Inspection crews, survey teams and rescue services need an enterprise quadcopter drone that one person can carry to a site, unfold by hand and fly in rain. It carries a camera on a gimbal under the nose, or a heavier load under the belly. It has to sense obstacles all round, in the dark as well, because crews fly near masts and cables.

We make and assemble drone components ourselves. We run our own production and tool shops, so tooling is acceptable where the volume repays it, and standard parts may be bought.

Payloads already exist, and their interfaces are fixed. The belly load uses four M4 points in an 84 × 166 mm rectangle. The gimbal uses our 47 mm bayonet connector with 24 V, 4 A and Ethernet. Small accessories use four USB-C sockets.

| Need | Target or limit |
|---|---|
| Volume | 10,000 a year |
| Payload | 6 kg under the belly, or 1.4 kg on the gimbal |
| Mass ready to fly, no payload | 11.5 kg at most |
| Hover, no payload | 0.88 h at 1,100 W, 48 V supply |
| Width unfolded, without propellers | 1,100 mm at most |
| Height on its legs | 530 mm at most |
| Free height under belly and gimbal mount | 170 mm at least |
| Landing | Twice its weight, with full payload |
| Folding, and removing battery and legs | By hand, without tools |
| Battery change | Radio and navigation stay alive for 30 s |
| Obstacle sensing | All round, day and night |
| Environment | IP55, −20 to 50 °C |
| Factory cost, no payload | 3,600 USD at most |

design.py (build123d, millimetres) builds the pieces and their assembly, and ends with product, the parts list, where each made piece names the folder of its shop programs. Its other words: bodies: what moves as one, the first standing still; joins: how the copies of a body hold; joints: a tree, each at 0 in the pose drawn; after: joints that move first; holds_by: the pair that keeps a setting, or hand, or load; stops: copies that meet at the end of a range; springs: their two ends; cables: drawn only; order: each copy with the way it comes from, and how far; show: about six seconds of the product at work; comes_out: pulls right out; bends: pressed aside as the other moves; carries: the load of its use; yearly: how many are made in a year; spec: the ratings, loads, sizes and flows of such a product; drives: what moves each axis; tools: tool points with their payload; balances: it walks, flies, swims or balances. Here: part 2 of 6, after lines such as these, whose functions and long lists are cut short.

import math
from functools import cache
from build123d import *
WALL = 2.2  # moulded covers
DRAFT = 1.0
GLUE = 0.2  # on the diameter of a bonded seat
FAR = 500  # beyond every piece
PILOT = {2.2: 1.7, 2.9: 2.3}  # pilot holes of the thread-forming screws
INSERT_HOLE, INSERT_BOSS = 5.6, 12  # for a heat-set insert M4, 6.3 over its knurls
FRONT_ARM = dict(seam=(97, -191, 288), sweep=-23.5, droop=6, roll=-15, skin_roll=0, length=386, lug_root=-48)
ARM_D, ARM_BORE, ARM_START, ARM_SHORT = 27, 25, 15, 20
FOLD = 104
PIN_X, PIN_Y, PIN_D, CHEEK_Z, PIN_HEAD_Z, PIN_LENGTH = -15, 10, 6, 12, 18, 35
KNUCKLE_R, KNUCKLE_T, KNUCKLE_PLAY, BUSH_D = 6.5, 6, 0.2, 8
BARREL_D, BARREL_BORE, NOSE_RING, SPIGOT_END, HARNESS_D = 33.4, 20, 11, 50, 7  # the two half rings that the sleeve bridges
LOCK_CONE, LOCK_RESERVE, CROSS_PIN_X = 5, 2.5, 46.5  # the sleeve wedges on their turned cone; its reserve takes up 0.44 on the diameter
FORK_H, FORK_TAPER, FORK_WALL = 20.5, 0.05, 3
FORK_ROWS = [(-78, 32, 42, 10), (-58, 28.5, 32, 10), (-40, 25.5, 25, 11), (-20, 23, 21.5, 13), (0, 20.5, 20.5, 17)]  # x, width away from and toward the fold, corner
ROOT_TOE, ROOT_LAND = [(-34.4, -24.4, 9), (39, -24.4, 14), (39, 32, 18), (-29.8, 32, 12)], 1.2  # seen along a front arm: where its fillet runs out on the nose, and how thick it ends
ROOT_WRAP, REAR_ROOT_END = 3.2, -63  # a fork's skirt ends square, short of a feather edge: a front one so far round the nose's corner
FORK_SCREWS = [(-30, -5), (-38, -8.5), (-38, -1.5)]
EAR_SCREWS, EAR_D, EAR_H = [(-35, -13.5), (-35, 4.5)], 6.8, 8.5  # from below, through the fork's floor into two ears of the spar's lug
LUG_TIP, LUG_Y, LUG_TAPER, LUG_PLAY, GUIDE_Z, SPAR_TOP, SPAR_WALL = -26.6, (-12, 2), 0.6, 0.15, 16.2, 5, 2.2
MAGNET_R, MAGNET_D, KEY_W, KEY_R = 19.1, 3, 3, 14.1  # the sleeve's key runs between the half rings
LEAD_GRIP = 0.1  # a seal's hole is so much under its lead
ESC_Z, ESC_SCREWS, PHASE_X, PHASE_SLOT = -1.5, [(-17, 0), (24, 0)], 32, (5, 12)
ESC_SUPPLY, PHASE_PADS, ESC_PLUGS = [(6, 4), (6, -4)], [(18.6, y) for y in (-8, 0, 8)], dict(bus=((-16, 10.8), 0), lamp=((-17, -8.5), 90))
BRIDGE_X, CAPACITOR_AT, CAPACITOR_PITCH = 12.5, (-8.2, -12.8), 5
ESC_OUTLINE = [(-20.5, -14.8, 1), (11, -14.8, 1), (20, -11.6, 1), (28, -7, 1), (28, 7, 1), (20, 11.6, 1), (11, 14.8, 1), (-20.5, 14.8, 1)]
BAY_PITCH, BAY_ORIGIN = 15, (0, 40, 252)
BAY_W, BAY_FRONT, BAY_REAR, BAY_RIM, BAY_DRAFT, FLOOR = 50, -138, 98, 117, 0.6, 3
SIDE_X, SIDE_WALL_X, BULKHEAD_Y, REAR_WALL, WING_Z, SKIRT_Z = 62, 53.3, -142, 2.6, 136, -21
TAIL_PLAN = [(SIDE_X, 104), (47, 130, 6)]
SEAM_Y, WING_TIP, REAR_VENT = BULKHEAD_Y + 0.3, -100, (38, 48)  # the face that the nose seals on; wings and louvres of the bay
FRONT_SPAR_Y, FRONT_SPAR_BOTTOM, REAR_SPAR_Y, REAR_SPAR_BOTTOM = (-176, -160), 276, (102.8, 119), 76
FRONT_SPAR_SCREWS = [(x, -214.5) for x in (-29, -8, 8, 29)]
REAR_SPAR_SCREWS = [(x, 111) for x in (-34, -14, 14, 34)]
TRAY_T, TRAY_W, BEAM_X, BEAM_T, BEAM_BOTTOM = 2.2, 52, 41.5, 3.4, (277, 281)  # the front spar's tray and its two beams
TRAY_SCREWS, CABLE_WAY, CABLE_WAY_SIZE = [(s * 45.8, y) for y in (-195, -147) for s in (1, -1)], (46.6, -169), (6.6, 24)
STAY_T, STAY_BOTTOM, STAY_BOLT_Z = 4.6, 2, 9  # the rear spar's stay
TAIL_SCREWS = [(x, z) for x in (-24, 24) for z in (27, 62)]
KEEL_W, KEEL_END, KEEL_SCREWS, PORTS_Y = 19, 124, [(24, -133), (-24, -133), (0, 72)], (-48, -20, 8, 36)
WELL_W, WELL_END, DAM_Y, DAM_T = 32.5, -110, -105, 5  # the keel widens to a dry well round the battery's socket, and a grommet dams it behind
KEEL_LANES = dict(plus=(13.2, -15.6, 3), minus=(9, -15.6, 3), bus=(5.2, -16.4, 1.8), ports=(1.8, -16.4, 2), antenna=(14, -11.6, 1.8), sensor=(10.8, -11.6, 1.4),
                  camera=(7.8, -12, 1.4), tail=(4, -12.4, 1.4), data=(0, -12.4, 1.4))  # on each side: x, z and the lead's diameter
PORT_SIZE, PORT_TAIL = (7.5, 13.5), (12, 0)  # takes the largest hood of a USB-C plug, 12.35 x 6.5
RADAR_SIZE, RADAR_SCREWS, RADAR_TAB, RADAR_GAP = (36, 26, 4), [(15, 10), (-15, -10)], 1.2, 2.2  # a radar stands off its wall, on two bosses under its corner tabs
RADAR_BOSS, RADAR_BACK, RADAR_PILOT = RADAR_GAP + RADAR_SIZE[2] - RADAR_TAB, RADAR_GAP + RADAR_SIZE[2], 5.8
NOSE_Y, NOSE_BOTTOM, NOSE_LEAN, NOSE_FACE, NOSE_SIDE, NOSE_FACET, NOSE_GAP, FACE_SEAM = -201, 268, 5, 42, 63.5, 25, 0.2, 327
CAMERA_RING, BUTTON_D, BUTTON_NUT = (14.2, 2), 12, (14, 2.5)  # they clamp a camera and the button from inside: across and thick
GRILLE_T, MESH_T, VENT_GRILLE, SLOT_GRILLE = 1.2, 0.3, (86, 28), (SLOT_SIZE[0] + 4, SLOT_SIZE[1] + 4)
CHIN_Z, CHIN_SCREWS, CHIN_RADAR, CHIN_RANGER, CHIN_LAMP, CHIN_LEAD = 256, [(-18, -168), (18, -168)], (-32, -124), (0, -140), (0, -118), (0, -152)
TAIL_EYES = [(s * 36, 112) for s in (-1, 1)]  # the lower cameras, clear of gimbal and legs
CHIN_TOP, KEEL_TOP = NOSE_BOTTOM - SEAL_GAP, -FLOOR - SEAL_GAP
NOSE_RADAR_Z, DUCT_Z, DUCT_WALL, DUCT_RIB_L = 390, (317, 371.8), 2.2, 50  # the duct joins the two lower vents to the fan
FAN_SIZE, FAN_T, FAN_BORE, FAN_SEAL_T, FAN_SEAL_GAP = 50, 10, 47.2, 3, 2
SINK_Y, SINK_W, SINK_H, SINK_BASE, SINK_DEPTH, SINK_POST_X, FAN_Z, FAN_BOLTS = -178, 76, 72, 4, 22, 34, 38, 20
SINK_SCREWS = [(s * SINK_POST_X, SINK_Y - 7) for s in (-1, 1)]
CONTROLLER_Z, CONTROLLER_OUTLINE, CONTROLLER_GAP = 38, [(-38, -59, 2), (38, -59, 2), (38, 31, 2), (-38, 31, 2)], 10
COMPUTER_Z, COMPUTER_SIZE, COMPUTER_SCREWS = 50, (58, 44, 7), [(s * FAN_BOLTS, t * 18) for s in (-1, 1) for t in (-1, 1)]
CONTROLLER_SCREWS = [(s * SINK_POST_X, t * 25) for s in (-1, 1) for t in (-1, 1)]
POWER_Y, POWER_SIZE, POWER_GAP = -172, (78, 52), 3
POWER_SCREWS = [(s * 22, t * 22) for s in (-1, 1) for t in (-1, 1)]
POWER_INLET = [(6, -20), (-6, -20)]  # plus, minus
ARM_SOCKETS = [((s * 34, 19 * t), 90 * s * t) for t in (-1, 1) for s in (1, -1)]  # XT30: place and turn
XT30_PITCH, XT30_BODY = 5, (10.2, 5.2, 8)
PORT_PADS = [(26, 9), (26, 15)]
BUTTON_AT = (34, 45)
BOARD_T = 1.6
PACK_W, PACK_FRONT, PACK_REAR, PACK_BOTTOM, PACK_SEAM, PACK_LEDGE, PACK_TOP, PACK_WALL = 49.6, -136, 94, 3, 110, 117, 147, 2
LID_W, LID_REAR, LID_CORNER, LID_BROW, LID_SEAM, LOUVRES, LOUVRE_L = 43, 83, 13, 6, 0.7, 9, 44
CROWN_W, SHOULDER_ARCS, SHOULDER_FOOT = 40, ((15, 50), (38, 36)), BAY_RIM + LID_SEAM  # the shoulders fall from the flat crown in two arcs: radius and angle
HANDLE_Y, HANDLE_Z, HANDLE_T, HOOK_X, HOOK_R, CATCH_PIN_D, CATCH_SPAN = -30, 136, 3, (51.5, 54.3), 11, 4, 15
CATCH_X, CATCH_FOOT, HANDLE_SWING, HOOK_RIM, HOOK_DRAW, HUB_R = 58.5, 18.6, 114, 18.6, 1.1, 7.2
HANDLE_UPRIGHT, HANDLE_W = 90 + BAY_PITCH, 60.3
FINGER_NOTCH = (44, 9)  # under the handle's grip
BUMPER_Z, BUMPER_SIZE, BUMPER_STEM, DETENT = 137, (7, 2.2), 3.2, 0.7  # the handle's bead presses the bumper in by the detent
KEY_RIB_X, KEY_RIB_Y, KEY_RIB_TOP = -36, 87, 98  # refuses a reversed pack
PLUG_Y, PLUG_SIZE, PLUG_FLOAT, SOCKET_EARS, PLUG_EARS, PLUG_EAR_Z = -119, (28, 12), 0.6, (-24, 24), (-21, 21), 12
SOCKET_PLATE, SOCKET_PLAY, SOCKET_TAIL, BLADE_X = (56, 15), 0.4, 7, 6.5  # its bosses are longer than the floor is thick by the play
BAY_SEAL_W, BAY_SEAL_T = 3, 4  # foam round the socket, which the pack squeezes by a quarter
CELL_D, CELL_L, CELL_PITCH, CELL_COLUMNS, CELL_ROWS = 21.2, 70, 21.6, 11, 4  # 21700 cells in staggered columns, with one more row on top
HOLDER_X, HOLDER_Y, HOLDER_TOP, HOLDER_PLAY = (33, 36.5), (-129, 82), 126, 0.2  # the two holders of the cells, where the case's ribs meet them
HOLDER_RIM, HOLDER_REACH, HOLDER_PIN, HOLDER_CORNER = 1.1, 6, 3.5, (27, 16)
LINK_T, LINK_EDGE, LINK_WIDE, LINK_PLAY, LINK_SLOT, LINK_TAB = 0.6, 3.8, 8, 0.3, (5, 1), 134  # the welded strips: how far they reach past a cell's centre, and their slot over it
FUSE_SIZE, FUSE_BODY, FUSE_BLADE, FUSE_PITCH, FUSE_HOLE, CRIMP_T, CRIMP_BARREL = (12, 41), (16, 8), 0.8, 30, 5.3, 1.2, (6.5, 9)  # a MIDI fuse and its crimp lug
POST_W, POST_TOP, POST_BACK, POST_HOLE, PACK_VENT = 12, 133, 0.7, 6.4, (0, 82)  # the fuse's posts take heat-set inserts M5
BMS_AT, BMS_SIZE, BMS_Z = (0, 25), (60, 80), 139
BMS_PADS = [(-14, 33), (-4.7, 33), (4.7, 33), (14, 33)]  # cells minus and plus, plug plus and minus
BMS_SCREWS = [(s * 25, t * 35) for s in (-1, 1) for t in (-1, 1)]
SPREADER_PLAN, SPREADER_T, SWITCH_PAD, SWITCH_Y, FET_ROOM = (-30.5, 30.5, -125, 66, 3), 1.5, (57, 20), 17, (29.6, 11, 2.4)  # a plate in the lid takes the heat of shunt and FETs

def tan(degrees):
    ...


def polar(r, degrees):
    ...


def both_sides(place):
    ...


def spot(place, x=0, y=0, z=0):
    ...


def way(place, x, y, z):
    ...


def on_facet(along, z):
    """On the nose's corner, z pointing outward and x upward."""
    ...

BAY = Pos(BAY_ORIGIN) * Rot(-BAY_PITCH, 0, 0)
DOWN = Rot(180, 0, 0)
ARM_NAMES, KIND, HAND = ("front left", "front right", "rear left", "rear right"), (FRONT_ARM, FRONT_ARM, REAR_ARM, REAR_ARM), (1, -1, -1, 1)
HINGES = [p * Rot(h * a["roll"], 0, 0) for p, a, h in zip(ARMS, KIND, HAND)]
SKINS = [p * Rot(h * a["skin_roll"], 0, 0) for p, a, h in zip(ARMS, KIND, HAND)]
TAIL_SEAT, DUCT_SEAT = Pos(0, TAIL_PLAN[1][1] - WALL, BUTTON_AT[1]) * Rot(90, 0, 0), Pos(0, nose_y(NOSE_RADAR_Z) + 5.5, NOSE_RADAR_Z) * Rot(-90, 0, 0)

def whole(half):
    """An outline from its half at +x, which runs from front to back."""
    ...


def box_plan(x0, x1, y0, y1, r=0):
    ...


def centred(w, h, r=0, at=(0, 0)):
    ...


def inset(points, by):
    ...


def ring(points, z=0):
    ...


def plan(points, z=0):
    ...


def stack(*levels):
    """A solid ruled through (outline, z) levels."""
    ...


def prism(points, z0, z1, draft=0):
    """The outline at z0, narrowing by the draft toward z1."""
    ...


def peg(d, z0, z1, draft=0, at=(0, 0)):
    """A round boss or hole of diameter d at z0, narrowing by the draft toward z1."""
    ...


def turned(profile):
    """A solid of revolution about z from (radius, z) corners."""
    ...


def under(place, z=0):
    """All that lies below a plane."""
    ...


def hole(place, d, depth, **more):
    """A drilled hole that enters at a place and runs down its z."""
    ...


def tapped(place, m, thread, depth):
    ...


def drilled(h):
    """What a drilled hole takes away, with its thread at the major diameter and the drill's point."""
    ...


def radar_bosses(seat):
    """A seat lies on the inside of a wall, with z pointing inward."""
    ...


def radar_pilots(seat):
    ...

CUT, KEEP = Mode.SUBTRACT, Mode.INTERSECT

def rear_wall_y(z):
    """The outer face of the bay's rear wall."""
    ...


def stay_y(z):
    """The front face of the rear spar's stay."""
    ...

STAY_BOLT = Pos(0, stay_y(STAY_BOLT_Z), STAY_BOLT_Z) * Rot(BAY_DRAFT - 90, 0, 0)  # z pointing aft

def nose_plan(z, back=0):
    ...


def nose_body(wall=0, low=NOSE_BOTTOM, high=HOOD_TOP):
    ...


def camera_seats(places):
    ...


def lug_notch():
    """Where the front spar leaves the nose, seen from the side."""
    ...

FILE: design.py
def make_keel_grommet():
    """Fills the keel's section, a little oversize, with a tight hole for each lead; along z, across the keel."""
    top, floor, squeeze = -FLOOR, SKIRT_Z + WALL, 0.3
    side = lambda z: KEEL_W - WALL - (KEEL_TOP - z) * tan(2) + squeeze
    with BuildPart() as dam:
        with BuildSketch():
            add(plan(whole([(side(floor), floor - squeeze), (side(top), top + squeeze)])))
            for x, z, d in KEEL_LANES.values():
                with Locations((x, z), (-x, z)):
                    Circle((d - LEAD_GRIP) / 2, mode=CUT)
        extrude(amount=DAM_T)
    return dam.part


def bay_seal_outline(by=0):
    return centred(*(size + 2 * (PLUG_FLOAT + 0.2 + by) for size in SOCKET_PLATE), 2 + by)


def make_bay_seal():
    """Lies on the bay's floor, clear of the floating socket. The pack's underside closes on it before the blades are home."""
    with BuildPart() as seal:
        with BuildSketch():
            add(plan(bay_seal_outline(BAY_SEAL_W)))
            add(plan(bay_seal_outline()), mode=CUT)
        extrude(amount=BAY_SEAL_T)
    return seal.part


def make_port_cover():
    """A plug with a lifting tab; its barbed tail keeps it on the keel."""
    with BuildPart() as cover:
        with BuildSketch():
            RectangleRounded(PORT_SIZE[0] + 4, PORT_SIZE[1] + 5, 2.5)
            with Locations((PORT_TAIL[0] / 2, 0)):
                SlotOverall(PORT_TAIL[0] + 5, 5)
        extrude(amount=-1.5)
        add(prism(box_plan(-PORT_SIZE[0] / 2 - 2, -PORT_SIZE[0] / 2, -4, 4, 0.8), -1.5, -5, 3))
        with BuildSketch():
            RectangleRounded(PORT_SIZE[0] + 0.5, PORT_SIZE[1] + 0.5, 1.2)
            RectangleRounded(PORT_SIZE[0] - 2.6, PORT_SIZE[1] - 2.6, 0.5, mode=CUT)
        extrude(amount=WALL - 0.2)
        add(Pos(PORT_TAIL) * turned([(0, 0), (1.14, 0), (1.14, WALL), (1.6, WALL + 0.3), (0.6, WALL + 2.5), (0, WALL + 2.5)]))
    return cover.part


TAIL_FLOOR = [(rear_wall_y(0) - 12, -FLOOR - 0.2), (TAIL_PLAN[1][1] - 8, -FLOOR + 0.4)]  # in y and z; it rises for the mould


def tail_body(wall=0):
    (x0, y0), (x1, y1, _) = TAIL_PLAN
    top, front = BAY_RIM - FLOOR + 2 * wall, rear_wall_y(0) - 3
    with BuildPart() as body:
        add(prism(inset(whole([(x0 + 0.1, front - 2 * wall), (x0 - 0.1, y0), TAIL_PLAN[1]]), wall), -FLOOR, top))
        add(Plane.YZ * prism(inset([TAIL_FLOOR[0], (*TAIL_FLOOR[1], 4), (y1 + 1, 16), (y1 + 1, top + 9), (front - 9, top + 9)], wall), -70, 70), mode=KEEP)
    return body.part


def before_tail():
    return Plane.YZ * prism([(0, -50), (rear_wall_y(-50), -50), (rear_wall_y(150), 150), (0, 150)], -90, 90)


def spar_notch(reach):
    """Where the rear spar leaves the tail."""
    return Plane.YZ * prism([(BAY_REAR, REAR_SPAR_BOTTOM - 4.5), (REAR_SPAR_Y[1] + 1.2, REAR_SPAR_BOTTOM - 3), (REAR_SPAR_Y[1] + 1.2, reach), (BAY_REAR, reach)], -reach, reach)


TAIL_RISE = (TAIL_FLOOR[1][1] - TAIL_FLOOR[0][1]) / (TAIL_FLOOR[1][0] - TAIL_FLOOR[0][0])
LOWER_EYES = [Pos(x, y, TAIL_FLOOR[0][1] + (y - TAIL_FLOOR[0][0]) * TAIL_RISE) * Rot(math.degrees(math.atan(TAIL_RISE)), 0, 0) * DOWN for x, y in TAIL_EYES]
TAIL_HOLES = camera_seats(LOWER_EYES)


@cache
def tail_moulding():
    with BuildPart() as tail:
        add(tail_body())
        add(tail_body(WALL), mode=CUT)
        back = Rot(-90, 0, 0)
        add([Pos(x, 0, z) * back * peg(6.6, BAY_REAR, TAIL_PLAN[1][1] - 1, -DRAFT / 2) for x, z in TAIL_SCREWS] + radar_bosses(TAIL_SEAT))
        add(before_tail(), mode=CUT)
        add([Pos(x, 0, z) * back * peg(PILOT[2.9] + 0.25, BAY_REAR, TAIL_PLAN[1][1] - 4, 0.55) for x, z in TAIL_SCREWS] + radar_pilots(TAIL_SEAT), mode=CUT)
        add(spar_notch(BAY_RIM), mode=CUT)
        add(prism(whole([(15, BAY_REAR), (14, 118, 3)]), -FLOOR - 1, 1), mode=CUT)  # for the harnesses
        add(Pos(BUTTON_AT[0], 0, BUTTON_AT[1]) * back * peg(BUTTON_D + 0.2, TAIL_PLAN[1][1] - 4, TAIL_PLAN[1][1] + 1), mode=CUT)
    return tail.part


def make_tail_cover():
    with BuildPart() as tail:
        add(tail_moulding())
        add([drilled(h) for h in TAIL_HOLES], mode=CUT)
    return tail.part


def lug_height(x):
    return FORK_H - FORK_WALL - FORK_TAPER * x


def lug_sides(x, play=0):
    spread = (LUG_TIP - x) * tan(LUG_TAPER) + play
    return LUG_Y[0] - spread, LUG_Y[1] + spread


def spar_sections(front):
    """Sections of a spar from tip to tip: two top corners, and for each the corner below it."""
    skin = SKINS[0] if front else BAY.inverse() * SKINS[3]
    sections, lean = [], tan(DRAFT)
    for x, slant in ((LUG_TIP, 1.5), (KIND[0 if front else 3]["lug_root"], 0)):
        tops = [spot(skin, x, y, lug_height(x)) for y in lug_sides(x)]
        down = way(skin.inverse(), 0, 0, -1)
        drop = [(2 * lug_height(x) - 0.15) / -down.Z * down + Vector(slant, s * 2 * lug_height(x) * lean * 1.2, 0) for s in (-1, 1)]
        bottoms = [spot(skin, x + d.X, y + d.Y, 0.15 - lug_height(x + d.X)) for y, d in zip(lug_sides(x), drop)]
        sections.append([*tops, *bottoms])
    if front:
        deck = [Vector(35, y, spot(BAY, 0, 0, -FLOOR).Z - (y - spot(BAY, 0, 0, -FLOOR).Y) * tan(BAY_PITCH)) for y in FRONT_SPAR_Y]
        bottom = FRONT_SPAR_BOTTOM
    else:
        deck, bottom = [Vector(-46, y, BAY_RIM - FLOOR) for y in REAR_SPAR_Y[::-1]], REAR_SPAR_BOTTOM
    across = (deck[1].Y - deck[0].Y) / abs(deck[1].Y - deck[0].Y)
    sections.append([*deck, *(Vector(p.X, p.Y + s * across * (p.Z - bottom) * lean, bottom) for p, s in zip(deck, (-1, 1)))])
    return sections + [[Vector(-p.X, p.Y, p.Z) for p in s] for s in sections[::-1]]

def spar_body(front, wall=0.0, top=0.0, past=0.0):
    """With a wall: the channel inside, which runs out below and at both ends."""
    rows = []
    for a, b, c, d in spar_sections(front):
        across = (b - a).normalized() * wall
        down = [(q - p).normalized() for p, q in ((a, c), (b, d))]
        rows.append([a + across + down[0] * top, b - across + down[1] * top, d - across + down[1] * past, c + across + down[0] * past])
    for end, inner in ((0, 1), (-1, -2)):
        rows[end] = [p + (p - q).normalized() * past for p, q in zip(rows[end], rows[inner])]
    return Solid.make_loft([Wire.make_polygon(r) for r in rows], ruled=True)


TRAY = BAY * Pos(0, 0, -FLOOR - TRAY_T)  # its underside
POWER = TRAY * Pos(0, POWER_Y, -POWER_GAP) * DOWN


def spar_back(inward=0.0):
    """The top edge of the front spar's rear wall in plan, from its kink to the tray's edge."""
    root, kink = (section[1] for section in spar_sections(True)[1:3])
    return [(x, kink.Y + (root.Y - kink.Y) * (x - kink.X) / (root.X - kink.X) - inward) for x in (kink.X, TRAY_W)]


def tray_plan():
    return whole([*spar_back(SPAR_WALL / 2), (TRAY_W, spot(BAY, 0, BULKHEAD_Y - 1, -FLOOR).Y, 2)])


def tray():
    """Runs back from the front spar under the deck. Its beams take the arms' pitching moment to screws at both ends of the gussets."""
    top, end = FRONT_SPAR_BOTTOM + 30, tray_plan()[2][1]
    with BuildPart() as part:
        add(prism(tray_plan(), FRONT_SPAR_BOTTOM, top) - under(TRAY))
        add(stack((whole([*spar_back(SPAR_WALL / 2), *spar_back(-1.2)[::-1]]), top), (whole([*spar_back(SPAR_WALL / 2), *spar_back(-0.6)[::-1]]), FRONT_SPAR_BOTTOM)))
        start = spar_back(SPAR_WALL / 2)[0][1] - 3
        side = Plane.YZ * prism([(start - 2, BEAM_BOTTOM[0]), (end, BEAM_BOTTOM[1]), (end, top), (start - 2, top)], -TRAY_W, TRAY_W)
        add([prism(box_plan(x - BEAM_T / 2, x + BEAM_T / 2, start - 2, end), top, FRONT_SPAR_BOTTOM, 1.2) & side & prism(tray_plan(), 0, top) for x in (BEAM_X, -BEAM_X)])
        for at in (spot(TRAY, x, y, -1) for x, y in TRAY_SCREWS):
            add(peg(8.4, at.Z + 5, at.Z - 4, 2, (at.X, at.Y)) & prism(tray_plan(), 0, top) - under(TRAY, -3.6))
        add([POWER * peg(5, 0, -POWER_GAP, -BAY_PITCH - 3, at) for at in POWER_SCREWS])
        add(under(TRAY, TRAY_T), mode=KEEP)
        add([prism(centred(CABLE_WAY_SIZE[0] + 0.4, CABLE_WAY_SIZE[1] - 0.6, 2.2, tuple(spot(TRAY, s * CABLE_WAY[0], CABLE_WAY[1], 1))[:2]), spot(TRAY, 0, CABLE_WAY[1]).Z - 8, top, 1.5) for s in (1, -1)], mode=CUT)
    return part.part


def stay():
    """Hangs from the middle of the rear spar to the floor, and takes the arms' pitching moment there."""
    top, heel = BAY_RIM - FLOOR - SPAR_TOP + 1, STAY_BOLT_Z + 7
    thick = lambda z: 3 + 2 * (z - STAY_BOTTOM) * tan(BAY_DRAFT)
    flange = stack(*((box_plan(-w, w, stay_y(z) + more, stay_y(z) + thick(z)), z) for w, more, z in ((7, 0, STAY_BOTTOM), (12, 0, REAR_SPAR_BOTTOM), (12.5, 2, top))))
    web = stack(*((box_plan(-w, w, stay_y(z) + 2, y), z) for w, y, z in ((STAY_T / 2 - 0.85, 106.5, heel), (STAY_T / 2 - 0.5, 116, 55), (STAY_T / 2 - 0.3, REAR_SPAR_Y[1], REAR_SPAR_BOTTOM), (STAY_T / 2, REAR_SPAR_Y[1] - 1, top))))
    return [flange, web]


def lug_ears(front):
    """They stand on the fork's floor beside both walls of a lug, so that the fork's top and floor take the arm's bending as a push and a pull."""
    k, here = (0, Location()) if front else (3, BAY.inverse())
    a, b = (spot(here * p, 0, 0, -FORK_WALL - EAR_H / 2) for p in ear_screw_places(k))
    with BuildPart() as ears:
        with BuildSketch(Plane((a + b) / 2 - (0, 0, EAR_H / 2 + 1), x_dir=(b.X - a.X, b.Y - a.Y, 0), z_dir=(0, 0, 1))):
            SlotCenterToCenter((b - a).length, EAR_D)
        extrude(amount=EAR_H + 1, taper=DRAFT)
        add(here * HINGES[k] * fork_body(k, FORK_WALL), mode=KEEP)
        mirror(about=Plane.YZ)
    return ears.part


@cache
def spar_casting(front):
    with BuildPart() as spar:
        add([spar_body(front), lug_ears(front)])
        add(spar_body(front, SPAR_WALL, SPAR_TOP, 1), mode=CUT)
        add([tray(), *(peg(7, FRONT_SPAR_BOTTOM, 301, -DRAFT * 1.5, at) for at in CHIN_SCREWS)] if front else stay())
    return spar.part


def fork_screw_places(k):
    return [SKINS[k] * Pos(x, HAND[k] * y, FORK_H - FORK_TAPER * x) * Rot(0, math.degrees(math.atan(FORK_TAPER)), 0) for x, y in FORK_SCREWS]


def ear_screw_places(k):
    return [SKINS[k] * Pos(x, HAND[k] * y, FORK_TAPER * x - FORK_H) * Rot(0, -math.degrees(math.atan(FORK_TAPER)), 0) * DOWN for x, y in EAR_SCREWS]


def spar_holes(front):
    here, arms = (Location(), (0, 1)) if front else (BAY.inverse(), (2, 3))
    holes = [tapped(here * p * Pos(0, 0, -FORK_WALL), 3, 6.5, 7.5) for k in arms for p in fork_screw_places(k)]
    holes += [tapped(here * p * Pos(0, 0, 0.5 - FORK_WALL), 3, 6.5, 7.5) for k in arms for p in ear_screw_places(k)]
    if front:
        holes += [tapped(BAY * Pos(x, y, -FLOOR), 4, 7.5, 8.6) for x, y in FRONT_SPAR_SCREWS + TRAY_SCREWS] + [tapped(Pos(x, y, FRONT_SPAR_BOTTOM) * DOWN, 3, 8, 10) for x, y in CHIN_SCREWS]
        return holes + [tapped(POWER * Pos(at), 2.5, 6.5, 7.5) for at in POWER_SCREWS] + [hole(TRAY * Pos(at) * DOWN, 3.4, TRAY_T + 1, countersink=6.8) for at in SINK_SCREWS]
    return holes + [tapped(Pos(x, y, BAY_RIM - FLOOR), 4, 7, 8.2) for x, y in REAR_SPAR_SCREWS] + [hole(STAY_BOLT * DOWN, 4.3, 4)]


def spar(front):
    """A channel that carries the bending of two arms across the fuselage."""
    with BuildPart() as part:
        add(spar_casting(front))
        add([drilled(h) for h in spar_holes(front)], mode=CUT)
    return part.part


def make_front_spar():
    return spar(True)


def make_rear_spar():
    return spar(False)


SPAR_SEAL, SPAR_SEAL_T = on_facet(0, NOSE_BOTTOM) * Pos(0, 0, -WALL), 2.5
HARNESS_ROW = Pos(24, -34.6) * Rot(0, 0, 5)  # along the spar's rear wall
SPAR_LANES = dict(bus=(-7.5, 1.8), minus=(-3.2, 3), plus=(1.6, 3), antenna=(5.9, 1.8), sensor=(9.4, 1.4))  # the place in that row and the lead's diameter


@cache
def spar_seal_outline():
    """Fills the nose's notch and the spar's channel, as yet without the holes for the harness."""
    here, middle = SPAR_SEAL.inverse(), plan(centred(FAR, FAR), SPAR_SEAL_T / 2)
    notch = here * (Plane.YZ * prism(inset(lug_notch(), -2.1), 30, NOSE_SIDE + 9) - under(Location(), NOSE_BOTTOM))
    lug = here * (spar_body(True) - spar_body(True, SPAR_WALL, SPAR_TOP, 1))
    with BuildSketch() as outline:
        add(Pos(0, 0, -SPAR_SEAL_T / 2) * (middle & notch))
        add(Pos(0, 0, -SPAR_SEAL_T / 2) * (middle & lug), mode=CUT)
    return outline.sketch


SPAR_SEAL_HOLES = [(d - LEAD_GRIP, tuple(spot(HARNESS_ROW, x))[:2]) for x, d in SPAR_LANES.values()]


def make_spar_seal():
    """With a tight hole for each lead."""
    with BuildPart() as seal:
        extrude(spar_seal_outline(), SPAR_SEAL_T, dir=(0, 0, 1))
        add([peg(d, 0, SPAR_SEAL_T, 0, at) for d, at in SPAR_SEAL_HOLES], mode=CUT)
    return seal.part


def sink_outline():
    """The heat sink's section: a base, two posts for its screws, two for the fan's, and the fins between."""
    root, tip = SINK_Y - SINK_BASE, SINK_Y - SINK_DEPTH
    teeth = [(SINK_POST_X, 8, SINK_Y - 13), (FAN_BOLTS, 6, tip), *((x, 1.6, tip) for x in (10.5, 3.5))]
    teeth = [(-x, w, y) for x, w, y in teeth] + teeth[::-1]
    points = [p for x, w, y in teeth for p in ((x - w / 2, root, 0.8), (x - w / 2, y, 0.6), (x + w / 2, y, 0.6), (x + w / 2, root, 0.8))]
    return [(-SINK_W / 2, SINK_Y, 0.6), *points[1:-1], (SINK_W / 2, SINK_Y, 0.6)]


CONTROLLER = Pos(0, SINK_Y + CONTROLLER_GAP, CONTROLLER_Z) * Rot(-90, 0, 0)
FAN = Pos(0, SINK_Y - SINK_DEPTH, FAN_Z) * Rot(90, 0, 0)
COMPUTER = Pos(0, SINK_Y, COMPUTER_Z) * Rot(-90, 0, 0)
FAN_SCREWS = [(s * FAN_BOLTS, s * FAN_BOLTS) for s in (1, -1)]
DUCT_BACK = BAY * FAN * Pos(0, 0, FAN_T + FAN_SEAL_GAP)  # z pointing forward
SINK_HOLES = [*(tapped(Pos(x, y, 0) * DOWN, 3, 8, 9.5) for x, y in SINK_SCREWS), *(tapped(FAN * Pos(x, y), 3, 7, 9) for x, y in FAN_SCREWS),
              *(tapped(CONTROLLER * Pos(x, y, -CONTROLLER_GAP), 2.5, 7.5, 9) for x, y in CONTROLLER_SCREWS), *(tapped(COMPUTER * Pos(at), 2.5, 6.5, 8) for at in COMPUTER_SCREWS)]


def make_heat_sink():
    with BuildPart() as sink:
        extrude(plan(sink_outline()), SINK_H, dir=(0, 0, 1))
        add([drilled(h) for h in SINK_HOLES], mode=CUT)
    return sink.part


def duct_port():
    """Along y, the way that the mould opens."""
    return Pos(DUCT_BACK.position) * (Plane.XZ * peg(FAN_BORE - 1, 12, -12, 0.6))


def duct_pins():
    """They core the radar's bosses out from behind."""
    return [DUCT_SEAT * peg(2.2, RADAR_BACK + RADAR_PILOT + 2.5, DUCT_RIB_L, -BAY_DRAFT, at) for at in RADAR_SCREWS]


@cache
def make_air_duct():
    """A channel whose rims are bonded to the nose's wall. The fan draws outside air through it, and the warm air leaves by the upper vents and the hood's slots."""
    (low, high), root, tip = DUCT_Z, DUCT_BACK.position.Y + 10, NOSE_Y
    taper = (root - tip) * tan(0.5)
    walls = lambda by, lean: Plane.YZ * prism([(tip, low + by + lean), (root, low + by), (root, high - by), (tip, high - by - lean)], -NOSE_SIDE, NOSE_SIDE)
    with BuildPart() as duct:
        add(walls(0, taper) & nose_body(WALL + GLUE / 2))
        for x, y in RADAR_SCREWS:  # the ribs and bosses that carry the nose's radar
            add([DUCT_SEAT * peg(4.8, RADAR_BACK, DUCT_RIB_L, -BAY_DRAFT, (x, y)), DUCT_SEAT * prism(box_plan(x - 0.8, x + 0.8, y, NOSE_RADAR_Z - high + 1), RADAR_BACK, DUCT_RIB_L, -BAY_DRAFT)])
            add(DUCT_SEAT * peg(PILOT[2.2] + 0.05, RADAR_BACK, RADAR_BACK + RADAR_PILOT + 1, 0.5, (x, y)), mode=CUT)
        add([under(DUCT_BACK), walls(DUCT_WALL, -taper) - under(DUCT_BACK, DUCT_WALL), duct_port(), *duct_pins()], mode=CUT)
        add([p * prism(box_plan(-VENT_GRILLE[0] / 2 - 1, VENT_GRILLE[0], -VENT_GRILLE[1] / 2 - 0.3, VENT_GRILLE[1] / 2 + 0.3), GRILLE_T + MESH_T + GLUE / 2, -1, -65) for p in both_sides(facet_place())], mode=CUT)  # slides in over the grilles
    return duct.part


FAN_SEAL_SIZE = FAN_SIZE + 4
FAN_SEAL_HOLES = [(FAN_BORE, (0, 0)), *((6.2, at) for at in FAN_SCREWS)]


def make_fan_seal():
    """On the fan's inlet; the duct closes on it as the nose comes down."""
    with BuildPart() as seal:
        with BuildSketch():
            add(plan(centred(FAN_SEAL_SIZE, FAN_SEAL_SIZE, 2)))
            for d, at in FAN_SEAL_HOLES:
                with Locations(at):
                    Circle(d / 2, mode=CUT)
        extrude(amount=FAN_SEAL_T)
    return seal.part


def board(outline, holes, t=BOARD_T):
    """holes: for each diameter its places."""
    with BuildPart() as card:
        with BuildSketch():
            add(plan(outline))
            for d, places in holes.items():
                with Locations(*places):
                    Circle(d / 2, mode=CUT)
        extrude(amount=t)
    return card.part


def make_flight_controller():
    return board(CONTROLLER_OUTLINE, {2.7: CONTROLLER_SCREWS})


def make_power_board():
    pins = [tuple(spot(Pos(at) * Rot(0, 0, turn), s * XT30_PITCH / 2))[:2] for at, turn in ARM_SOCKETS for s in (1, -1)]
    return board(centred(*POWER_SIZE, 2), {2.7: POWER_SCREWS, 1.8: pins, 2.5: PORT_PADS, 4.4: POWER_INLET})


def make_motor_controller():
    return board(ESC_OUTLINE, {2.2: ESC_SCREWS, 2.5: ESC_SUPPLY, 2.15: PHASE_PADS, 0.8: [(CAPACITOR_AT[0] + s * CAPACITOR_PITCH / 2, CAPACITOR_AT[1]) for s in (1, -1)]})


def make_battery_board():
    return board(centred(*BMS_SIZE, 2), {2.4: BMS_SCREWS, 4.4: BMS_PADS})


# ---------------------------------------------------------------- battery

def case_body(wall=0):
    return prism(inset(box_plan(-PACK_W, PACK_W, PACK_FRONT, PACK_REAR, 5), wall), PACK_SEAM, PACK_BOTTOM + wall, BAY_DRAFT)


def weld_step(wall, depth, draft=DRAFT):
    return prism(inset(box_plan(-PACK_W, PACK_W, PACK_FRONT, PACK_REAR, 5), wall), PACK_SEAM, PACK_SEAM - depth, draft)


def key_groove(wall=0):
    return prism(inset(box_plan(KEY_RIB_X - 3.6, KEY_RIB_X + 3.6, KEY_RIB_Y - 1.2, PACK_REAR + 9), -wall), 0, KEY_RIB_TOP + 3 + wall, BAY_DRAFT)


def cell_ribs():
    """They locate the plates of the cell block sideways and lengthways, and lead it in."""
    def rib(place, reach):
        return place * stack(*((box_plan(-t, t, off, reach), z) for t, off, z in ((1, 0, PACK_BOTTOM + 1), (0.55, 0.45, 54), (0.5, 2.5, 60))))

    middle = sum(HOLDER_X) / 2
    sides = [rib(Pos(s * (HOLDER_X[1] + HOLDER_PLAY), y) * Rot(0, 0, -s * 90), 14) for s in (1, -1) for y in (-105, -25, 55)]
    return sides + [rib(Pos(s * middle, y + t * HOLDER_PLAY) * Rot(0, 0, 90 - 90 * t), 12) for s in (1, -1) for y, t in zip(HOLDER_Y, (-1, 1))]


def make_battery_case():
    with BuildPart() as case:
        add(case_body())
        fillet(case.edges().group_by(Axis.Z)[0], 2.5)
        add([case_body(PACK_WALL) - key_groove(PACK_WALL), weld_step(PACK_WALL / 2, 2)], mode=CUT)
        add([rib & case_body(PACK_WALL / 2) for rib in cell_ribs()])
        add(key_groove(), mode=CUT)
        add([peg(5.6, PACK_BOTTOM + 1, PLUG_EAR_Z, DRAFT, (x, PLUG_Y)) for x in PLUG_EARS])
        add([peg(PILOT[2.2], PLUG_EAR_Z, PACK_BOTTOM + PACK_WALL + 1, 0.5, (x, PLUG_Y)) for x in PLUG_EARS], mode=CUT)
        add(prism(centred(PLUG_SIZE[0] + 2, PLUG_SIZE[1] + 2, 2.5, (0, PLUG_Y)), PACK_BOTTOM - 1, PACK_BOTTOM + 3), mode=CUT)
        add(peg(6, PACK_BOTTOM - 1, PACK_BOTTOM + 3, 0, PACK_VENT), mode=CUT)
    return case.part


@cache
def shoulders(wall=0):
    """The smooth top that lid and handle share: a flat crown, and shoulders that run round its rear corners."""
    x, y, top = LID_W - LID_CORNER, LID_REAR - LID_CORNER, PACK_TOP - wall
    with BuildSketch(Plane.XZ) as section:
        with BuildLine():
            side = Line((0, top), (CROWN_W - x, top))
            for radius, angle in SHOULDER_ARCS:
                side = JernArc(side @ 1, side % 1, radius - wall, -angle)
            foot = Line(side @ 1, side @ 1 + (side % 1) * 12) @ 1
            Polyline(foot, (0, foot.Y), (0, top))
        make_face()
    profile, length = section.sketch.face(), y - PACK_FRONT + 30
    with BuildPart() as body:
        add(prism(box_plan(0, x, y - length, y), foot.Y, top))
        with Locations((x, y)):
            add([Solid.extrude(profile, (0, -length, 0)), Solid.revolve(profile, 90, Axis.Z), Solid.extrude(Rot(0, 0, 90) * profile, (-x, 0, 0))])
        mirror(about=Plane.YZ)
    return body.part


def lid_rebate(wall=0):
    """The room of the folded handle. Its front is round about the pivot, and its lip stops the raised handle."""
    radius = SHOULDER_ARCS[0][0]
    lip = PACK_TOP - HANDLE_Z - radius + math.sqrt(radius ** 2 - (LID_W + LID_SEAM - CROWN_W) ** 2)
    r = lip / math.cos(math.radians(HANDLE_SWING / 2))
    front = (HANDLE_Y - r - 0.4, HANDLE_Z + r) if wall else (HANDLE_Y - r, HANDLE_Z + r, r)
    side = inset([(HANDLE_Y - r, PACK_LEDGE), (FAR / 2, PACK_LEDGE), (FAR / 2, HANDLE_Z + r), front], LID_W * tan(BAY_DRAFT) - wall)
    crown = inset(box_plan(-LID_W, LID_W, -FAR / 2, LID_REAR - 0.25, LID_CORNER - 0.25), wall - 0.37)
    with BuildPart() as room:
        add([Plane.YZ * prism(side, 0, s * 90, -BAY_DRAFT) for s in (1, -1)])
        add(prism(crown, PACK_SEAM, PACK_TOP + 20, DRAFT), mode=CUT)
    return room.part


def lid_brow(wall=0):
    """Seen from the side: it rounds the lid's front edge."""
    lean = (PACK_TOP - PACK_SEAM) * tan(BAY_DRAFT)
    return Plane.YZ * prism(inset([(PACK_FRONT, PACK_SEAM), (PACK_FRONT, 0), (FAR / 2, 0), (FAR / 2, PACK_TOP + 0.05), (PACK_FRONT - lean, PACK_TOP + 0.05, LID_BROW)], wall), -90, 90)


def under_shoulders():
    """What the lid's shoulders leave to the frame: its rails, and the wings that rise from them."""
    slope, tip = (WING_Z - BAY_RIM) / (WING_TIP - BAY_FRONT - 3), WING_TIP + 0.5
    return Plane.YZ * prism([(tip - 70, 0), (HANDLE_Y, 0), (HANDLE_Y, SHOULDER_FOOT), (tip, SHOULDER_FOOT), (tip - 70, SHOULDER_FOOT + 70 * slope)], -90, 90)


@cache
def lid_body(wall=0):
    """Its outer walls lean outward, because the core forms them behind the shoulders."""
    with BuildPart() as body:
        add(prism(inset(box_plan(-PACK_W, PACK_W, PACK_FRONT, PACK_REAR, 5), wall), PACK_SEAM, PACK_TOP + 1, BAY_DRAFT if wall else -BAY_DRAFT))
        add(shoulders(wall), mode=KEEP)
        if not wall:
            add((shoulders() - shoulders(PACK_WALL)) & prism(box_plan(-90, 90, -FAR / 2, HANDLE_Y), SHOULDER_FOOT, PACK_TOP + 1) - under_shoulders())
        add(lid_brow(wall), mode=KEEP)
        add(lid_rebate(wall), mode=CUT)
    return body.part


BUMPER = Pos(0, LID_REAR - 0.35, BUMPER_Z) * Rot(-90, 0, 0)


def lid_pins():
    """The blind holes of the handle's inserts, the pockets that core their bosses out, and the hole of its bumper."""
    ends = [(s * (LID_W + 1), s * (LID_W - 7.2)) for s in (1, -1)]
    pockets = [Plane.YZ * prism(centred(6.6, 3.4, 1, (HANDLE_Y, HANDLE_Z + 6.8)), *end, DRAFT) for end in ends]
    return [*(Plane.YZ * peg(INSERT_HOLE + 0.05, *end, 0.5, (HANDLE_Y, HANDLE_Z)) for end in ends), *pockets, BUMPER * peg(BUMPER_STEM, 1, -4)]


def make_battery_lid():
    with BuildPart() as lid:
        add([lid_body(), weld_step(PACK_WALL / 2 + 0.05, 1.8)])
        add([lid_body(PACK_WALL), weld_step(PACK_WALL, 2, -DRAFT)], mode=CUT)
        bosses = [(BMS_AT[0] + x, BMS_AT[1] + y) for x, y in BMS_SCREWS]
        add([peg(5.4, PACK_TOP - 1, BMS_Z, DRAFT, at) for at in bosses])
        add([peg(PILOT[2.2], BMS_Z, PACK_TOP - 1.8, 0.5, at) for at in bosses], mode=CUT)
        with BuildSketch(Plane.XY.offset(PACK_TOP)):  # louvres
            with Locations((0, PACK_FRONT + 16 + LOUVRE_L / 2)), GridLocations(6, 1, LOUVRES, 1):
                SlotOverall(LOUVRE_L, 3, rotation=90)
        extrude(amount=-1, mode=CUT)
        inner, outer = HOLDER_X[0] - 1.5, HOLDER_X[1] + HOLDER_PLAY
        saddle = [(inner, HOLDER_TOP), (outer, HOLDER_TOP), (outer + 1.2, PACK_LEDGE + 1), (PACK_W, PACK_LEDGE + 1), (PACK_W, PACK_TOP), (inner - 0.4, PACK_TOP)]
        for side, front in ((Location(), -115), (Rot(0, 0, 180), -72)):
            for y in (front, 10):  # saddles that hold the cell block down, clear of the fuse
                add(Pos(0, y) * side * (Plane.XZ * prism(saddle, -1, 1) & prism(centred(FAR, 1.7), PACK_TOP, PACK_LEDGE, BAY_DRAFT)) & lid_body(PACK_WALL / 2))
            boss = Plane.YZ * prism(whole([(5.2, HANDLE_Z - 5.2, 5), (5.5, PACK_TOP)]), 0, PACK_W) & prism(centred(20, 20, 0, (LID_W + 1, 0)), PACK_TOP, PACK_LEDGE, BAY_DRAFT)
            add(Pos(0, HANDLE_Y) * side * boss & lid_body(PACK_WALL / 2))
        add(lid_pins(), mode=CUT)
    return lid.part


SPREADER_Z = PACK_TOP - PACK_WALL - SPREADER_T
SPREADER_HOLES = [(5.8, (BMS_AT[0] + x, BMS_AT[1] + y)) for x, y in BMS_SCREWS]  # over the board's bosses


def make_heat_spreader():
    with BuildPart() as plate:
        with BuildSketch():
            add(plan(box_plan(*SPREADER_PLAN)))
            for d, at in SPREADER_HOLES:
                with Locations(at):
                    Circle(d / 2, mode=CUT)
        extrude(amount=SPREADER_T)
    return plate.part


PIVOT = Pos(0, -HANDLE_Y, -HANDLE_Z)  # from the axes of the bay to those of the handle
HANDLE_LOW, HANDLE_TOP, HANDLE_BAR = SHOULDER_FOOT - HANDLE_Z, PACK_TOP - HANDLE_Z, LID_REAR + 2 - HANDLE_Y
BEAD = spot(BUMPER, 0, 0, BUMPER_SIZE[1] - DETENT).Y - HANDLE_Y, BUMPER_Z - HANDLE_Z - BUMPER_SIZE[0] / 2 - 0.6


def catch_notch(s):
    """Where the handle's shoulder leaves room for a catch, and bares its hook."""
    low = HANDLE_LOW - 2
    side = Plane.YZ * prism([(-30, low), (CATCH_FOOT + 6, low), (CATCH_FOOT + 6 + low - HANDLE_TOP, HANDLE_TOP), (-30, HANDLE_TOP)], s * HOOK_X[0], s * 90, -DRAFT)
    return side - hook_layer(0)


def hook_layer(inner):
    """The hooks lie between these two faces, which close toward their rims."""
    lean = 20 * tan(BAY_DRAFT)
    halves = [Plane.XZ * prism([(s * x, z) for x, z in ((inner + lean, -20), (HOOK_X[1] - lean, -20), (HOOK_X[1] + lean, 20), (inner - lean, 20))], -40, 40) for s in (1, -1)]
    return halves[0] + halves[1]


def bead_window(low):
    """The mould reaches the bead through the handle's lip."""
    foot = BEAD[1] + 1
    return prism(inset(box_plan(-9, 9, HANDLE_BAR - 5, HANDLE_BAR + 0.05), (foot - low) * tan(4)), low, HANDLE_TOP + 1, -4)


def finger_notch():
    (w, h), low = FINGER_NOTCH, HANDLE_LOW - 1
    return Plane.XZ * prism(whole([(w / 2 + h, low), (w / 2, HANDLE_LOW + h, 6)]), -HANDLE_BAR - 8, -HANDLE_BAR - 50)


def hook_outline():
    """Seen from the side, about the pivot. The catch's pin lies at 270 deg, less the handle's lift."""
    pin, tip, horn = CATCH_PIN_D / 2, 204, 217
    track, width = HOOK_R - 0.3, CATCH_PIN_D + 0.64
    with BuildSketch() as hook:
        Circle(HOOK_RIM)
        add(plan([(0, 0), polar(30, 130), polar(30, 175), polar(30, horn)]), mode=CUT)  # the horn meets a pin that has missed the mouth
        Circle(HOOK_RIM - 2.7)
        SlotArc(Edge.make_circle(track, start_angle=tip, end_angle=270), width, mode=CUT)
        SlotArc(Edge.make_three_point_arc(polar(track + HOOK_DRAW, tip), polar(track + HOOK_DRAW / 2, 228), polar(track, 252)), width, mode=CUT)  # draws the pack down
        add(plan([(0, 0), polar(30, 90), polar(30, 140), polar(25, tip - 10), polar(HOOK_R + pin + HOOK_DRAW, tip + 1)]), mode=CUT)  # mouth
        Circle(track - width / 2 - 0.2)
    return hook.sketch


def make_battery_handle():
    """About its pivot. Folded down, it is the rear half of the pack's shoulders; its two hooks pass under the pins of the catches, and its bead under the lid's bumper."""
    inner, skin, (bead, bead_z) = LID_W + LID_SEAM, PIVOT * shoulders(), BEAD
    lip = HANDLE_TOP - HANDLE_T - 0.6
    with BuildPart() as handle:
        add(skin)
        add(Plane.YZ * prism([(-HOOK_RIM, HANDLE_LOW), (FAR / 2, HANDLE_LOW), (FAR / 2, HOOK_RIM), (-HOOK_RIM, HOOK_RIM, HOOK_RIM)], -HANDLE_W, HANDLE_W), mode=KEEP)  # with flats for the gate
        add([PIVOT * shoulders(HANDLE_T), finger_notch(), catch_notch(1), catch_notch(-1)], mode=CUT)
        add([prism(box_plan(*sorted((s * (BAY_W + 0.7), s * 90)), -30, 0), HANDLE_LOW - 1, HANDLE_TOP) for s in (1, -1)], mode=CUT)  # passes the catch's pin
        add(Solid.extrude(Plane.YZ.offset(-60) * hook_outline().face(), (120, 0, 0)) & hook_layer(HOOK_X[0]) & skin)
        add(Plane.YZ * prism(whole([(HUB_R - 0.1, -HUB_R, HUB_R - 0.3), (HUB_R + 0.2, HANDLE_TOP + 1)]), -60, 60) & hook_layer(inner) & skin)  # hubs
        tongue = [(HANDLE_BAR + 0.3, bead_z - 2), (HANDLE_BAR + 2.6, bead_z - 2), (HANDLE_BAR + 3.2, HANDLE_TOP - 2), (HANDLE_BAR + 0.05, HANDLE_TOP - 2), (HANDLE_BAR + 0.05, bead_z + 1), (bead - 0.1, bead_z, 0.5)]
        add(Plane.YZ * prism(tongue, -9, 9) & prism(centred(16, FAR), HANDLE_TOP, HANDLE_LOW, DRAFT))
        add([prism(whole([(inner - 0.08, -30), (inner - 0.08, LID_REAR + LID_SEAM - HANDLE_Y, LID_CORNER + LID_SEAM)]), lip, HANDLE_TOP + 1, -DRAFT),
             prism(whole([(inner - 0.08, -30), (inner - 0.08, LID_REAR + LID_SEAM - HANDLE_Y, LID_CORNER + LID_SEAM)]), lip, lip - 1), bead_window(bead_z + 1)], mode=CUT)
        for s in (1, -1):
            add([Plane.YZ * peg(10.2, s * (inner + 2.95), s * 70, -DRAFT), Plane.YZ * peg(5.2, s * HOOK_X[0], s * (inner - 1))], mode=CUT)
    return handle.part

def make_battery_catch():
    """Stands on the rail at +x; its pin points inward."""
    pin_z = HANDLE_Z - HOOK_R - BAY_RIM
    with BuildPart() as catch:
        add(Plane.YZ * prism(whole([(CATCH_FOOT, 0), (CATCH_FOOT, 3, 1), (8, 3, 1), (5, pin_z + 4, 3)]), 4, -4))
        add(prism(centred(6.8, 60), 0, 20, 2), mode=KEEP)
        add(Plane.YZ * peg(CATCH_PIN_D, -3, BAY_W + 1 - CATCH_X, 0.5, (0, pin_z)))
        add([peg(3.2, 0, 3, 0, (0, s * CATCH_SPAN)) for s in (1, -1)], mode=CUT)
    return catch.part


# ---------------------------------------------------------------- cell block
# Seen from the side: x runs aft, y up, and z across the pack. Thirteen groups of four cells lie in series: the columns from front to back, then the top row forward.

CELL_STEP, LINK_DROP = CELL_PITCH * math.sin(math.radians(60)), LINK_EDGE / math.cos(math.radians(30))


def cell_at(column, row):
    return HOLDER_Y[0] + 12 + column * CELL_STEP, PACK_BOTTOM + PACK_WALL + 1 + CELL_PITCH * (row + 0.5 + column % 2 / 2)


CELL_GROUPS = [*([cell_at(i, j + (i == 0)) for j in range(CELL_ROWS)] for i in range(CELL_COLUMNS)),  # the first column stands above the plug
               *([cell_at(first - i, CELL_ROWS) for i in range(CELL_ROWS)] for first in (2 * CELL_ROWS, CELL_ROWS))]
LINK_TOP = cell_at(1, CELL_ROWS)[1] + LINK_WIDE - 1
POST_X = POST_BACK + POST_W / 2 - CELL_L / 2
POSTS = [(cell_at(0, 0)[0] + (LINK_EDGE - LINK_WIDE) / 2 + n * FUSE_PITCH, POST_TOP + n * LINK_T) for n in (0, 1)]  # the terminal lies on the first


def series_place(n):
    """The middle of the strip that joins column n to the next; where that one stands higher, the strip lies on its other face."""
    (x0, y0), (x1, y1) = CELL_GROUPS[n][0], CELL_GROUPS[n + 1][-1]
    return Pos((x0 + x1) / 2, (y0 + y1) / 2) * Rot(0, 180 * (CELL_GROUPS[n + 1][0][1] > y0), 0)


def series_plan():
    w, h = CELL_STEP / 2 + LINK_EDGE, (CELL_ROWS - 1) * CELL_PITCH / 2 + LINK_DROP
    return [(s * w, t * h - s * w * tan(30), 2) for s, t in ((-1, -1), (1, -1), (1, 1), (-1, 1))]


def under_row(first, last):
    """A strip's lower edge, which follows the top row of cells."""
    spots = [(x, y - LINK_DROP, 2) for x, y in (cell_at(i, CELL_ROWS) for i in range(first, last + 1))]
    past = lambda p, s, column: (p[0] + s * LINK_EDGE, p[1] + (column % 2 * 2 - 1) * LINK_EDGE * tan(30), 2)
    return [past(spots[0], -1, first), *spots[1:-1], past(spots[-1], 1, last)]


def row_link_plan():
    low = under_row(1, 2 * CELL_ROWS)
    return [*low, (low[-1][0], LINK_TOP, 2), (low[0][0], LINK_TOP, 2)]


def minus_terminal_plan():
    """With a tab, which its lead is soldered to."""
    low = under_row(1, CELL_ROWS)
    front, back = low[-1][0] - LINK_EDGE - LINK_WIDE, low[-1][0]
    return [*low, (back, LINK_TAB, 2), (front, LINK_TAB, 2), (front, LINK_TOP, 2), (low[0][0], LINK_TOP, 2)]


def corner_link_plan():
    low, (x, y) = under_row(CELL_ROWS + 1, CELL_COLUMNS - 2), CELL_GROUPS[CELL_COLUMNS - 1][0]
    inner, outer, high = x - LINK_EDGE, x + LINK_WIDE - 1, cell_at(1, CELL_ROWS)[1] - LINK_DROP
    return [*low[:-1], (x - CELL_STEP, high, 2), (inner, high - (CELL_STEP - LINK_EDGE) * tan(30), 4), (inner, y - LINK_DROP, 2), (outer, y - LINK_DROP, 2), (outer, LINK_TOP - 13, 4), (outer - 13 / tan(30), LINK_TOP, 4), (low[0][0], LINK_TOP, 2)]


def plus_terminal_plan(top, r=2):
    x, y = CELL_GROUPS[0][0]
    return [(x - LINK_WIDE, y - LINK_DROP, 2), (x + LINK_EDGE, y - LINK_DROP, 2), (x + LINK_EDGE, top, r), (x - LINK_WIDE, top, r)]


SERIES_CELLS = [tuple(spot(series_place(0).inverse(), *at))[:2] for at in CELL_GROUPS[0] + CELL_GROUPS[1]]
LINKS = {"Series strip": (series_plan(), SERIES_CELLS), "Corner link": (corner_link_plan(), CELL_GROUPS[-3] + CELL_GROUPS[-2]),
         "Row link": (row_link_plan(), CELL_GROUPS[-2] + CELL_GROUPS[-1]), "Minus terminal": (minus_terminal_plan(), CELL_GROUPS[-1])}


def link(outline, cells):
    """A flat strip with a slot over each cell; it is welded to the can on both sides of the slot."""
    with BuildPart() as strip:
        with BuildSketch():
            add(plan(outline))
            with Locations(*cells):
                SlotOverall(*LINK_SLOT, rotation=90, mode=CUT)
        extrude(amount=LINK_T)
    return strip.part


def make_plus_terminal():
    """Its end is bent over the fuse's first post."""
    x, knee, width = POSTS[0][0], POST_TOP - LINK_T, LINK_EDGE + LINK_WIDE
    with BuildPart() as terminal:
        add(link(plus_terminal_plan(knee, 0), CELL_GROUPS[0]))
        add(Solid.revolve(Plane.XZ.offset(-knee) * plan(centred(width, LINK_T, 0, (x, LINK_T / 2))), 90, Axis((0, knee, 2 * LINK_T), (1, 0, 0))))
        with BuildSketch(Plane.XZ.offset(-POST_TOP)):
            end = LINK_T + POST_BACK + POST_W
            add(plan([(x - width / 2, 2 * LINK_T), (x + width / 2, 2 * LINK_T), (x + width / 2, end, 2), (x - width / 2, end, 2)]))
            with Locations((x, end - POST_W / 2)):
                Circle(FUSE_HOLE / 2, mode=CUT)
        extrude(amount=-LINK_T)
    return terminal.part


def holder_plan():
    (front, back), floor = HOLDER_Y, PACK_BOTTOM + PACK_WALL
    return [(front, floor, 2), (back, floor, 2), (back, HOLDER_TOP - HOLDER_CORNER[1], 4), (back - HOLDER_CORNER[0], HOLDER_TOP, 4), (front, HOLDER_TOP, 2)]


def post_cores():
    return [Pos(x, top, POST_X) * Rot(-90, 0, 0) * peg(POST_HOLE + 0.05, 0, -6.9, 0.5) + Pos(x, top, POST_X) * Rot(-90, 0, 0) * peg(POST_HOLE + 0.05, 0, 40) for x, top in POSTS]


def cell_holder(s):
    """The left (1) or right (-1) one: a plate with a window for each strip. Its rim and the pins on its bars set the cells."""
    seat, face, tip, widest = (s * z for z in (CELL_L / 2, HOLDER_X[1], CELL_L / 2 - HOLDER_REACH, CELL_L / 2 - POST_BACK))
    ends = (corner_link_plan(), minus_terminal_plan()) if s > 0 else (row_link_plan(), plus_terminal_plan(POST_TOP))
    window = lambda outline: prism(inset(outline, -LINK_PLAY), 0, face - seat, -2)
    with BuildPart() as holder:
        add([prism(holder_plan(), widest, face, 0.5), prism(holder_plan(), widest, tip, 0.5)])
        add(prism(inset(holder_plan(), HOLDER_RIM), seat, tip, -0.5), mode=CUT)
        add([Pos(0, 0, seat) * window(outline) for outline in ends], mode=CUT)
        for n in range(s < 0, CELL_COLUMNS - 1, 2):
            add(Pos(0, 0, seat) * window([(*tuple(spot(series_place(n), x, y))[:2], r) for x, y, r in series_plan()][::round(way(series_place(n), 1, 0, 0).X)]), mode=CUT)
        for n in range(s > 0, CELL_COLUMNS - 1, 2):
            beside = [(cell_at(column, row), side) for column, side in ((n, 1), (n + 1, -1)) for row in range(CELL_ROWS)]
            add([peg(HOLDER_PIN, seat, tip, DRAFT, (x + side * CELL_STEP * 2 / 3, y)) for (x, y), side in beside])
        if s < 0:
            add([prism(box_plan(x - POST_W / 2, x + POST_W / 2, HOLDER_TOP - HOLDER_RIM + 0.1, top), widest, widest + POST_W, 0.5) for x, top in POSTS])
            add(post_cores(), mode=CUT)
    return holder.part


def make_left_cell_holder():
    return cell_holder(1)


def make_right_cell_holder():
    return cell_holder(-1)


# ---------------------------------------------------------------- arms

def fork_body(k, wall=0):
    """The stub's skin in the axes of its hinge, or with a wall the room inside."""
    sections = []
    for x, away, toward, r in FORK_ROWS:
        x = min(x, -wall) - bool(wall) * (x == FORK_ROWS[0][0])
        h, side = FORK_H - FORK_TAPER * x - wall, wall * 0.85
        sections.append(Plane.YZ * ring(box_plan(side - away, toward - side * (1 + 0.3 * (x < -30)), -h, h, r - wall), x))
    return HINGES[k].inverse() * SKINS[k] * Solid.make_loft(sections)


def nose_way(gap):
    """The room that the nose passes through as it lifts off."""
    lift = Vector(0, tan(NOSE_LEAN), 1)
    return Pos(lift * -90) * Solid.extrude(plan(inset(nose_plan(NOSE_BOTTOM), -gap), NOSE_BOTTOM), lift * 270)


def fork_seat(k):
    """The corner of the fuselage that a fork covers, in the axes of its hinge. The spar carries the fork; the nose lifts off past it."""
    if KIND[k] is FRONT_ARM:
        face = prism(box_plan(0, NOSE_SIDE, NOSE_Y - 20, NOSE_Y + 12), NOSE_BOTTOM - 40, NOSE_BOTTOM + 80)
        corner = nose_way(NOSE_GAP) + (face & under(on_facet(0, NOSE_BOTTOM), -ROOT_WRAP))
    else:
        corner = BAY * prism(whole([(SIDE_X, -60), *(p[:2] for p in TAIL_PLAN), (30, 160)]), -60, 250)
    return HINGES[k].inverse() * corner


def root_skin(k):
    """A front stub's skin. Each of its lines runs inward, bends at a knee, and lands tangent on the nose's wall."""
    wall = SKINS[k].inverse() * nose_way(NOSE_GAP + ROOT_LAND)
    spots = lambda outline, x: [edge @ (i / 6) for edge in (Plane.YZ * ring(outline, x)).edges() for i in range(6)]
    row = lambda x, away, toward, r: spots(box_plan(-away, toward, FORK_TAPER * x - FORK_H, FORK_H - FORK_TAPER * x, r), x)
    lines = []
    for mouth, start, further, over_toe, buried in zip(*(row(*r) for r in FORK_ROWS[:1:-1]), spots(ROOT_TOE, 0), spots(centred(30, 30, 8), FORK_ROWS[0][0])):
        toe, normal = wall.find_intersection_points(Axis(over_toe, (-1, 0, 0)))[0]
        knee = start + (further - start) * ((toe - start).dot(normal) / (further - start).dot(normal))
        curve = Edge.make_bezier(start, start + (start - mouth) * 0.3, start + (knee - start) * 0.8, knee, toe)
        lines.append([mouth, *(curve @ (i / 11) for i in range(12)), toe + Vector(-3, toe.Y / 200, toe.Z / 200), buried])
    sections = [Wire([Edge.make_spline((points * 2)[i:i + 7], parameters=list(range(7))) for i in range(0, len(points), 6)]) for points in map(list, zip(*lines))]
    neck, flare, land = Shell.make_loft(sections[:2], ruled=True), Shell.make_loft(sections[1:-2]), Shell.make_loft(sections[-3:], ruled=True)
    faces = [Face(sections[0]), *neck.faces(), *flare.faces(), *land.faces(), Face(sections[-1])]
    return HINGES[k].inverse() * SKINS[k] * Solid(Shell(faces))


def fork_window():
    """The mouth between the cheeks; its back wall stops the folded arm."""
    a, b = (Vector(PIN_X, PIN_Y) + Vector(*polar(KNUCKLE_R + 0.18, FOLD + 90)) + Vector(*polar(t, FOLD)) for t in (-9, 40))
    slope = tan(0.6)
    jaws = [(PIN_X - 20, 20 * slope - CHEEK_Z), (PIN_X + 40, -40 * slope - CHEEK_Z), (PIN_X + 40, 40 * slope + CHEEK_Z), (PIN_X - 20, CHEEK_Z - 20 * slope)]
    front = [(-7.6, -8.5), (0.3, -13), (60, -13), (60, 13), (0.3, 13), (-7.6, 8.5)]
    return prism([(a.X, a.Y), (a.X + 1, -7), (1, -7.6), (1, b.Y), (b.X, b.Y)], -20, 20) & Plane.XZ * prism(jaws, -60, 60) & Plane.YZ * prism(front, -60, 60)


def lock_cone(x0, x1, stock=0.0):
    """The cone that the two half rings make together."""
    return Plane.YZ * peg(BARREL_D + 2 * stock - 2 * x0 * tan(LOCK_CONE), x0, x1, LOCK_CONE)


def key_slot(s):
    """Above (1) or below (-1), where the half rings meet. The sleeve's key runs in the lower one."""
    return Plane.YZ * prism(centred(KEY_W + 0.4, 8, 0, (0, s * (KEY_R + 3.7))), 0, ARM_START + 1, -0.8)


def pin_core(s, more=0):
    """Above (1) or below (-1): the seat of the pin's head or nut, and the lead of its hole."""
    seat, d = (PIN_HEAD_Z, 10.6) if s > 0 else (PIN_HEAD_Z - PIN_LENGTH, 13)
    return peg(d + more, seat, s * (FORK_H + 8), -2, (PIN_X, PIN_Y)) + peg(5.2, seat, s * (CHEEK_Z - 1), 2, (PIN_X, PIN_Y))


def cheeks():
    """What stays solid above and below the window."""
    return [Plane.YZ * prism(box_plan(1.5, 40, *sorted((s * (CHEEK_Z - 1), s * 40))), 0, LUG_TIP + 5.6, 2) for s in (1, -1)]


def lug_guides(k):
    """Two ribs that flank the spar's lug and take a sideways knock on the arm."""
    down = way((SKINS[k] if KIND[k] is FRONT_ARM else BAY.inverse() * SKINS[k]).inverse(), 0, 0, -1)

    def section(x, s):
        inner, outer, top = lug_sides(x, LUG_PLAY)[s > 0], (7 if s > 0 else -16) + s * x * tan(LUG_TAPER), lug_height(x)
        edge, lean = GUIDE_Z - x * tan(LUG_TAPER), s * 1.2 * tan(DRAFT) - down.Y / down.Z
        return Plane.YZ * ring([(inner + (top - edge) * lean, edge), (outer, edge), (outer + 2.5 * s, top + 6), (inner - 6 * lean, top + 6)][::s], x)

    return [HINGES[k].inverse() * SKINS[k] * Solid.make_loft([section(x, s) for x in (KIND[k]["lug_root"], 0)], ruled=True) for s in (-1, 1)]


@cache
def fork_room(k):
    return fork_body(k, FORK_WALL).cut(*cheeks(), *lug_guides(k))
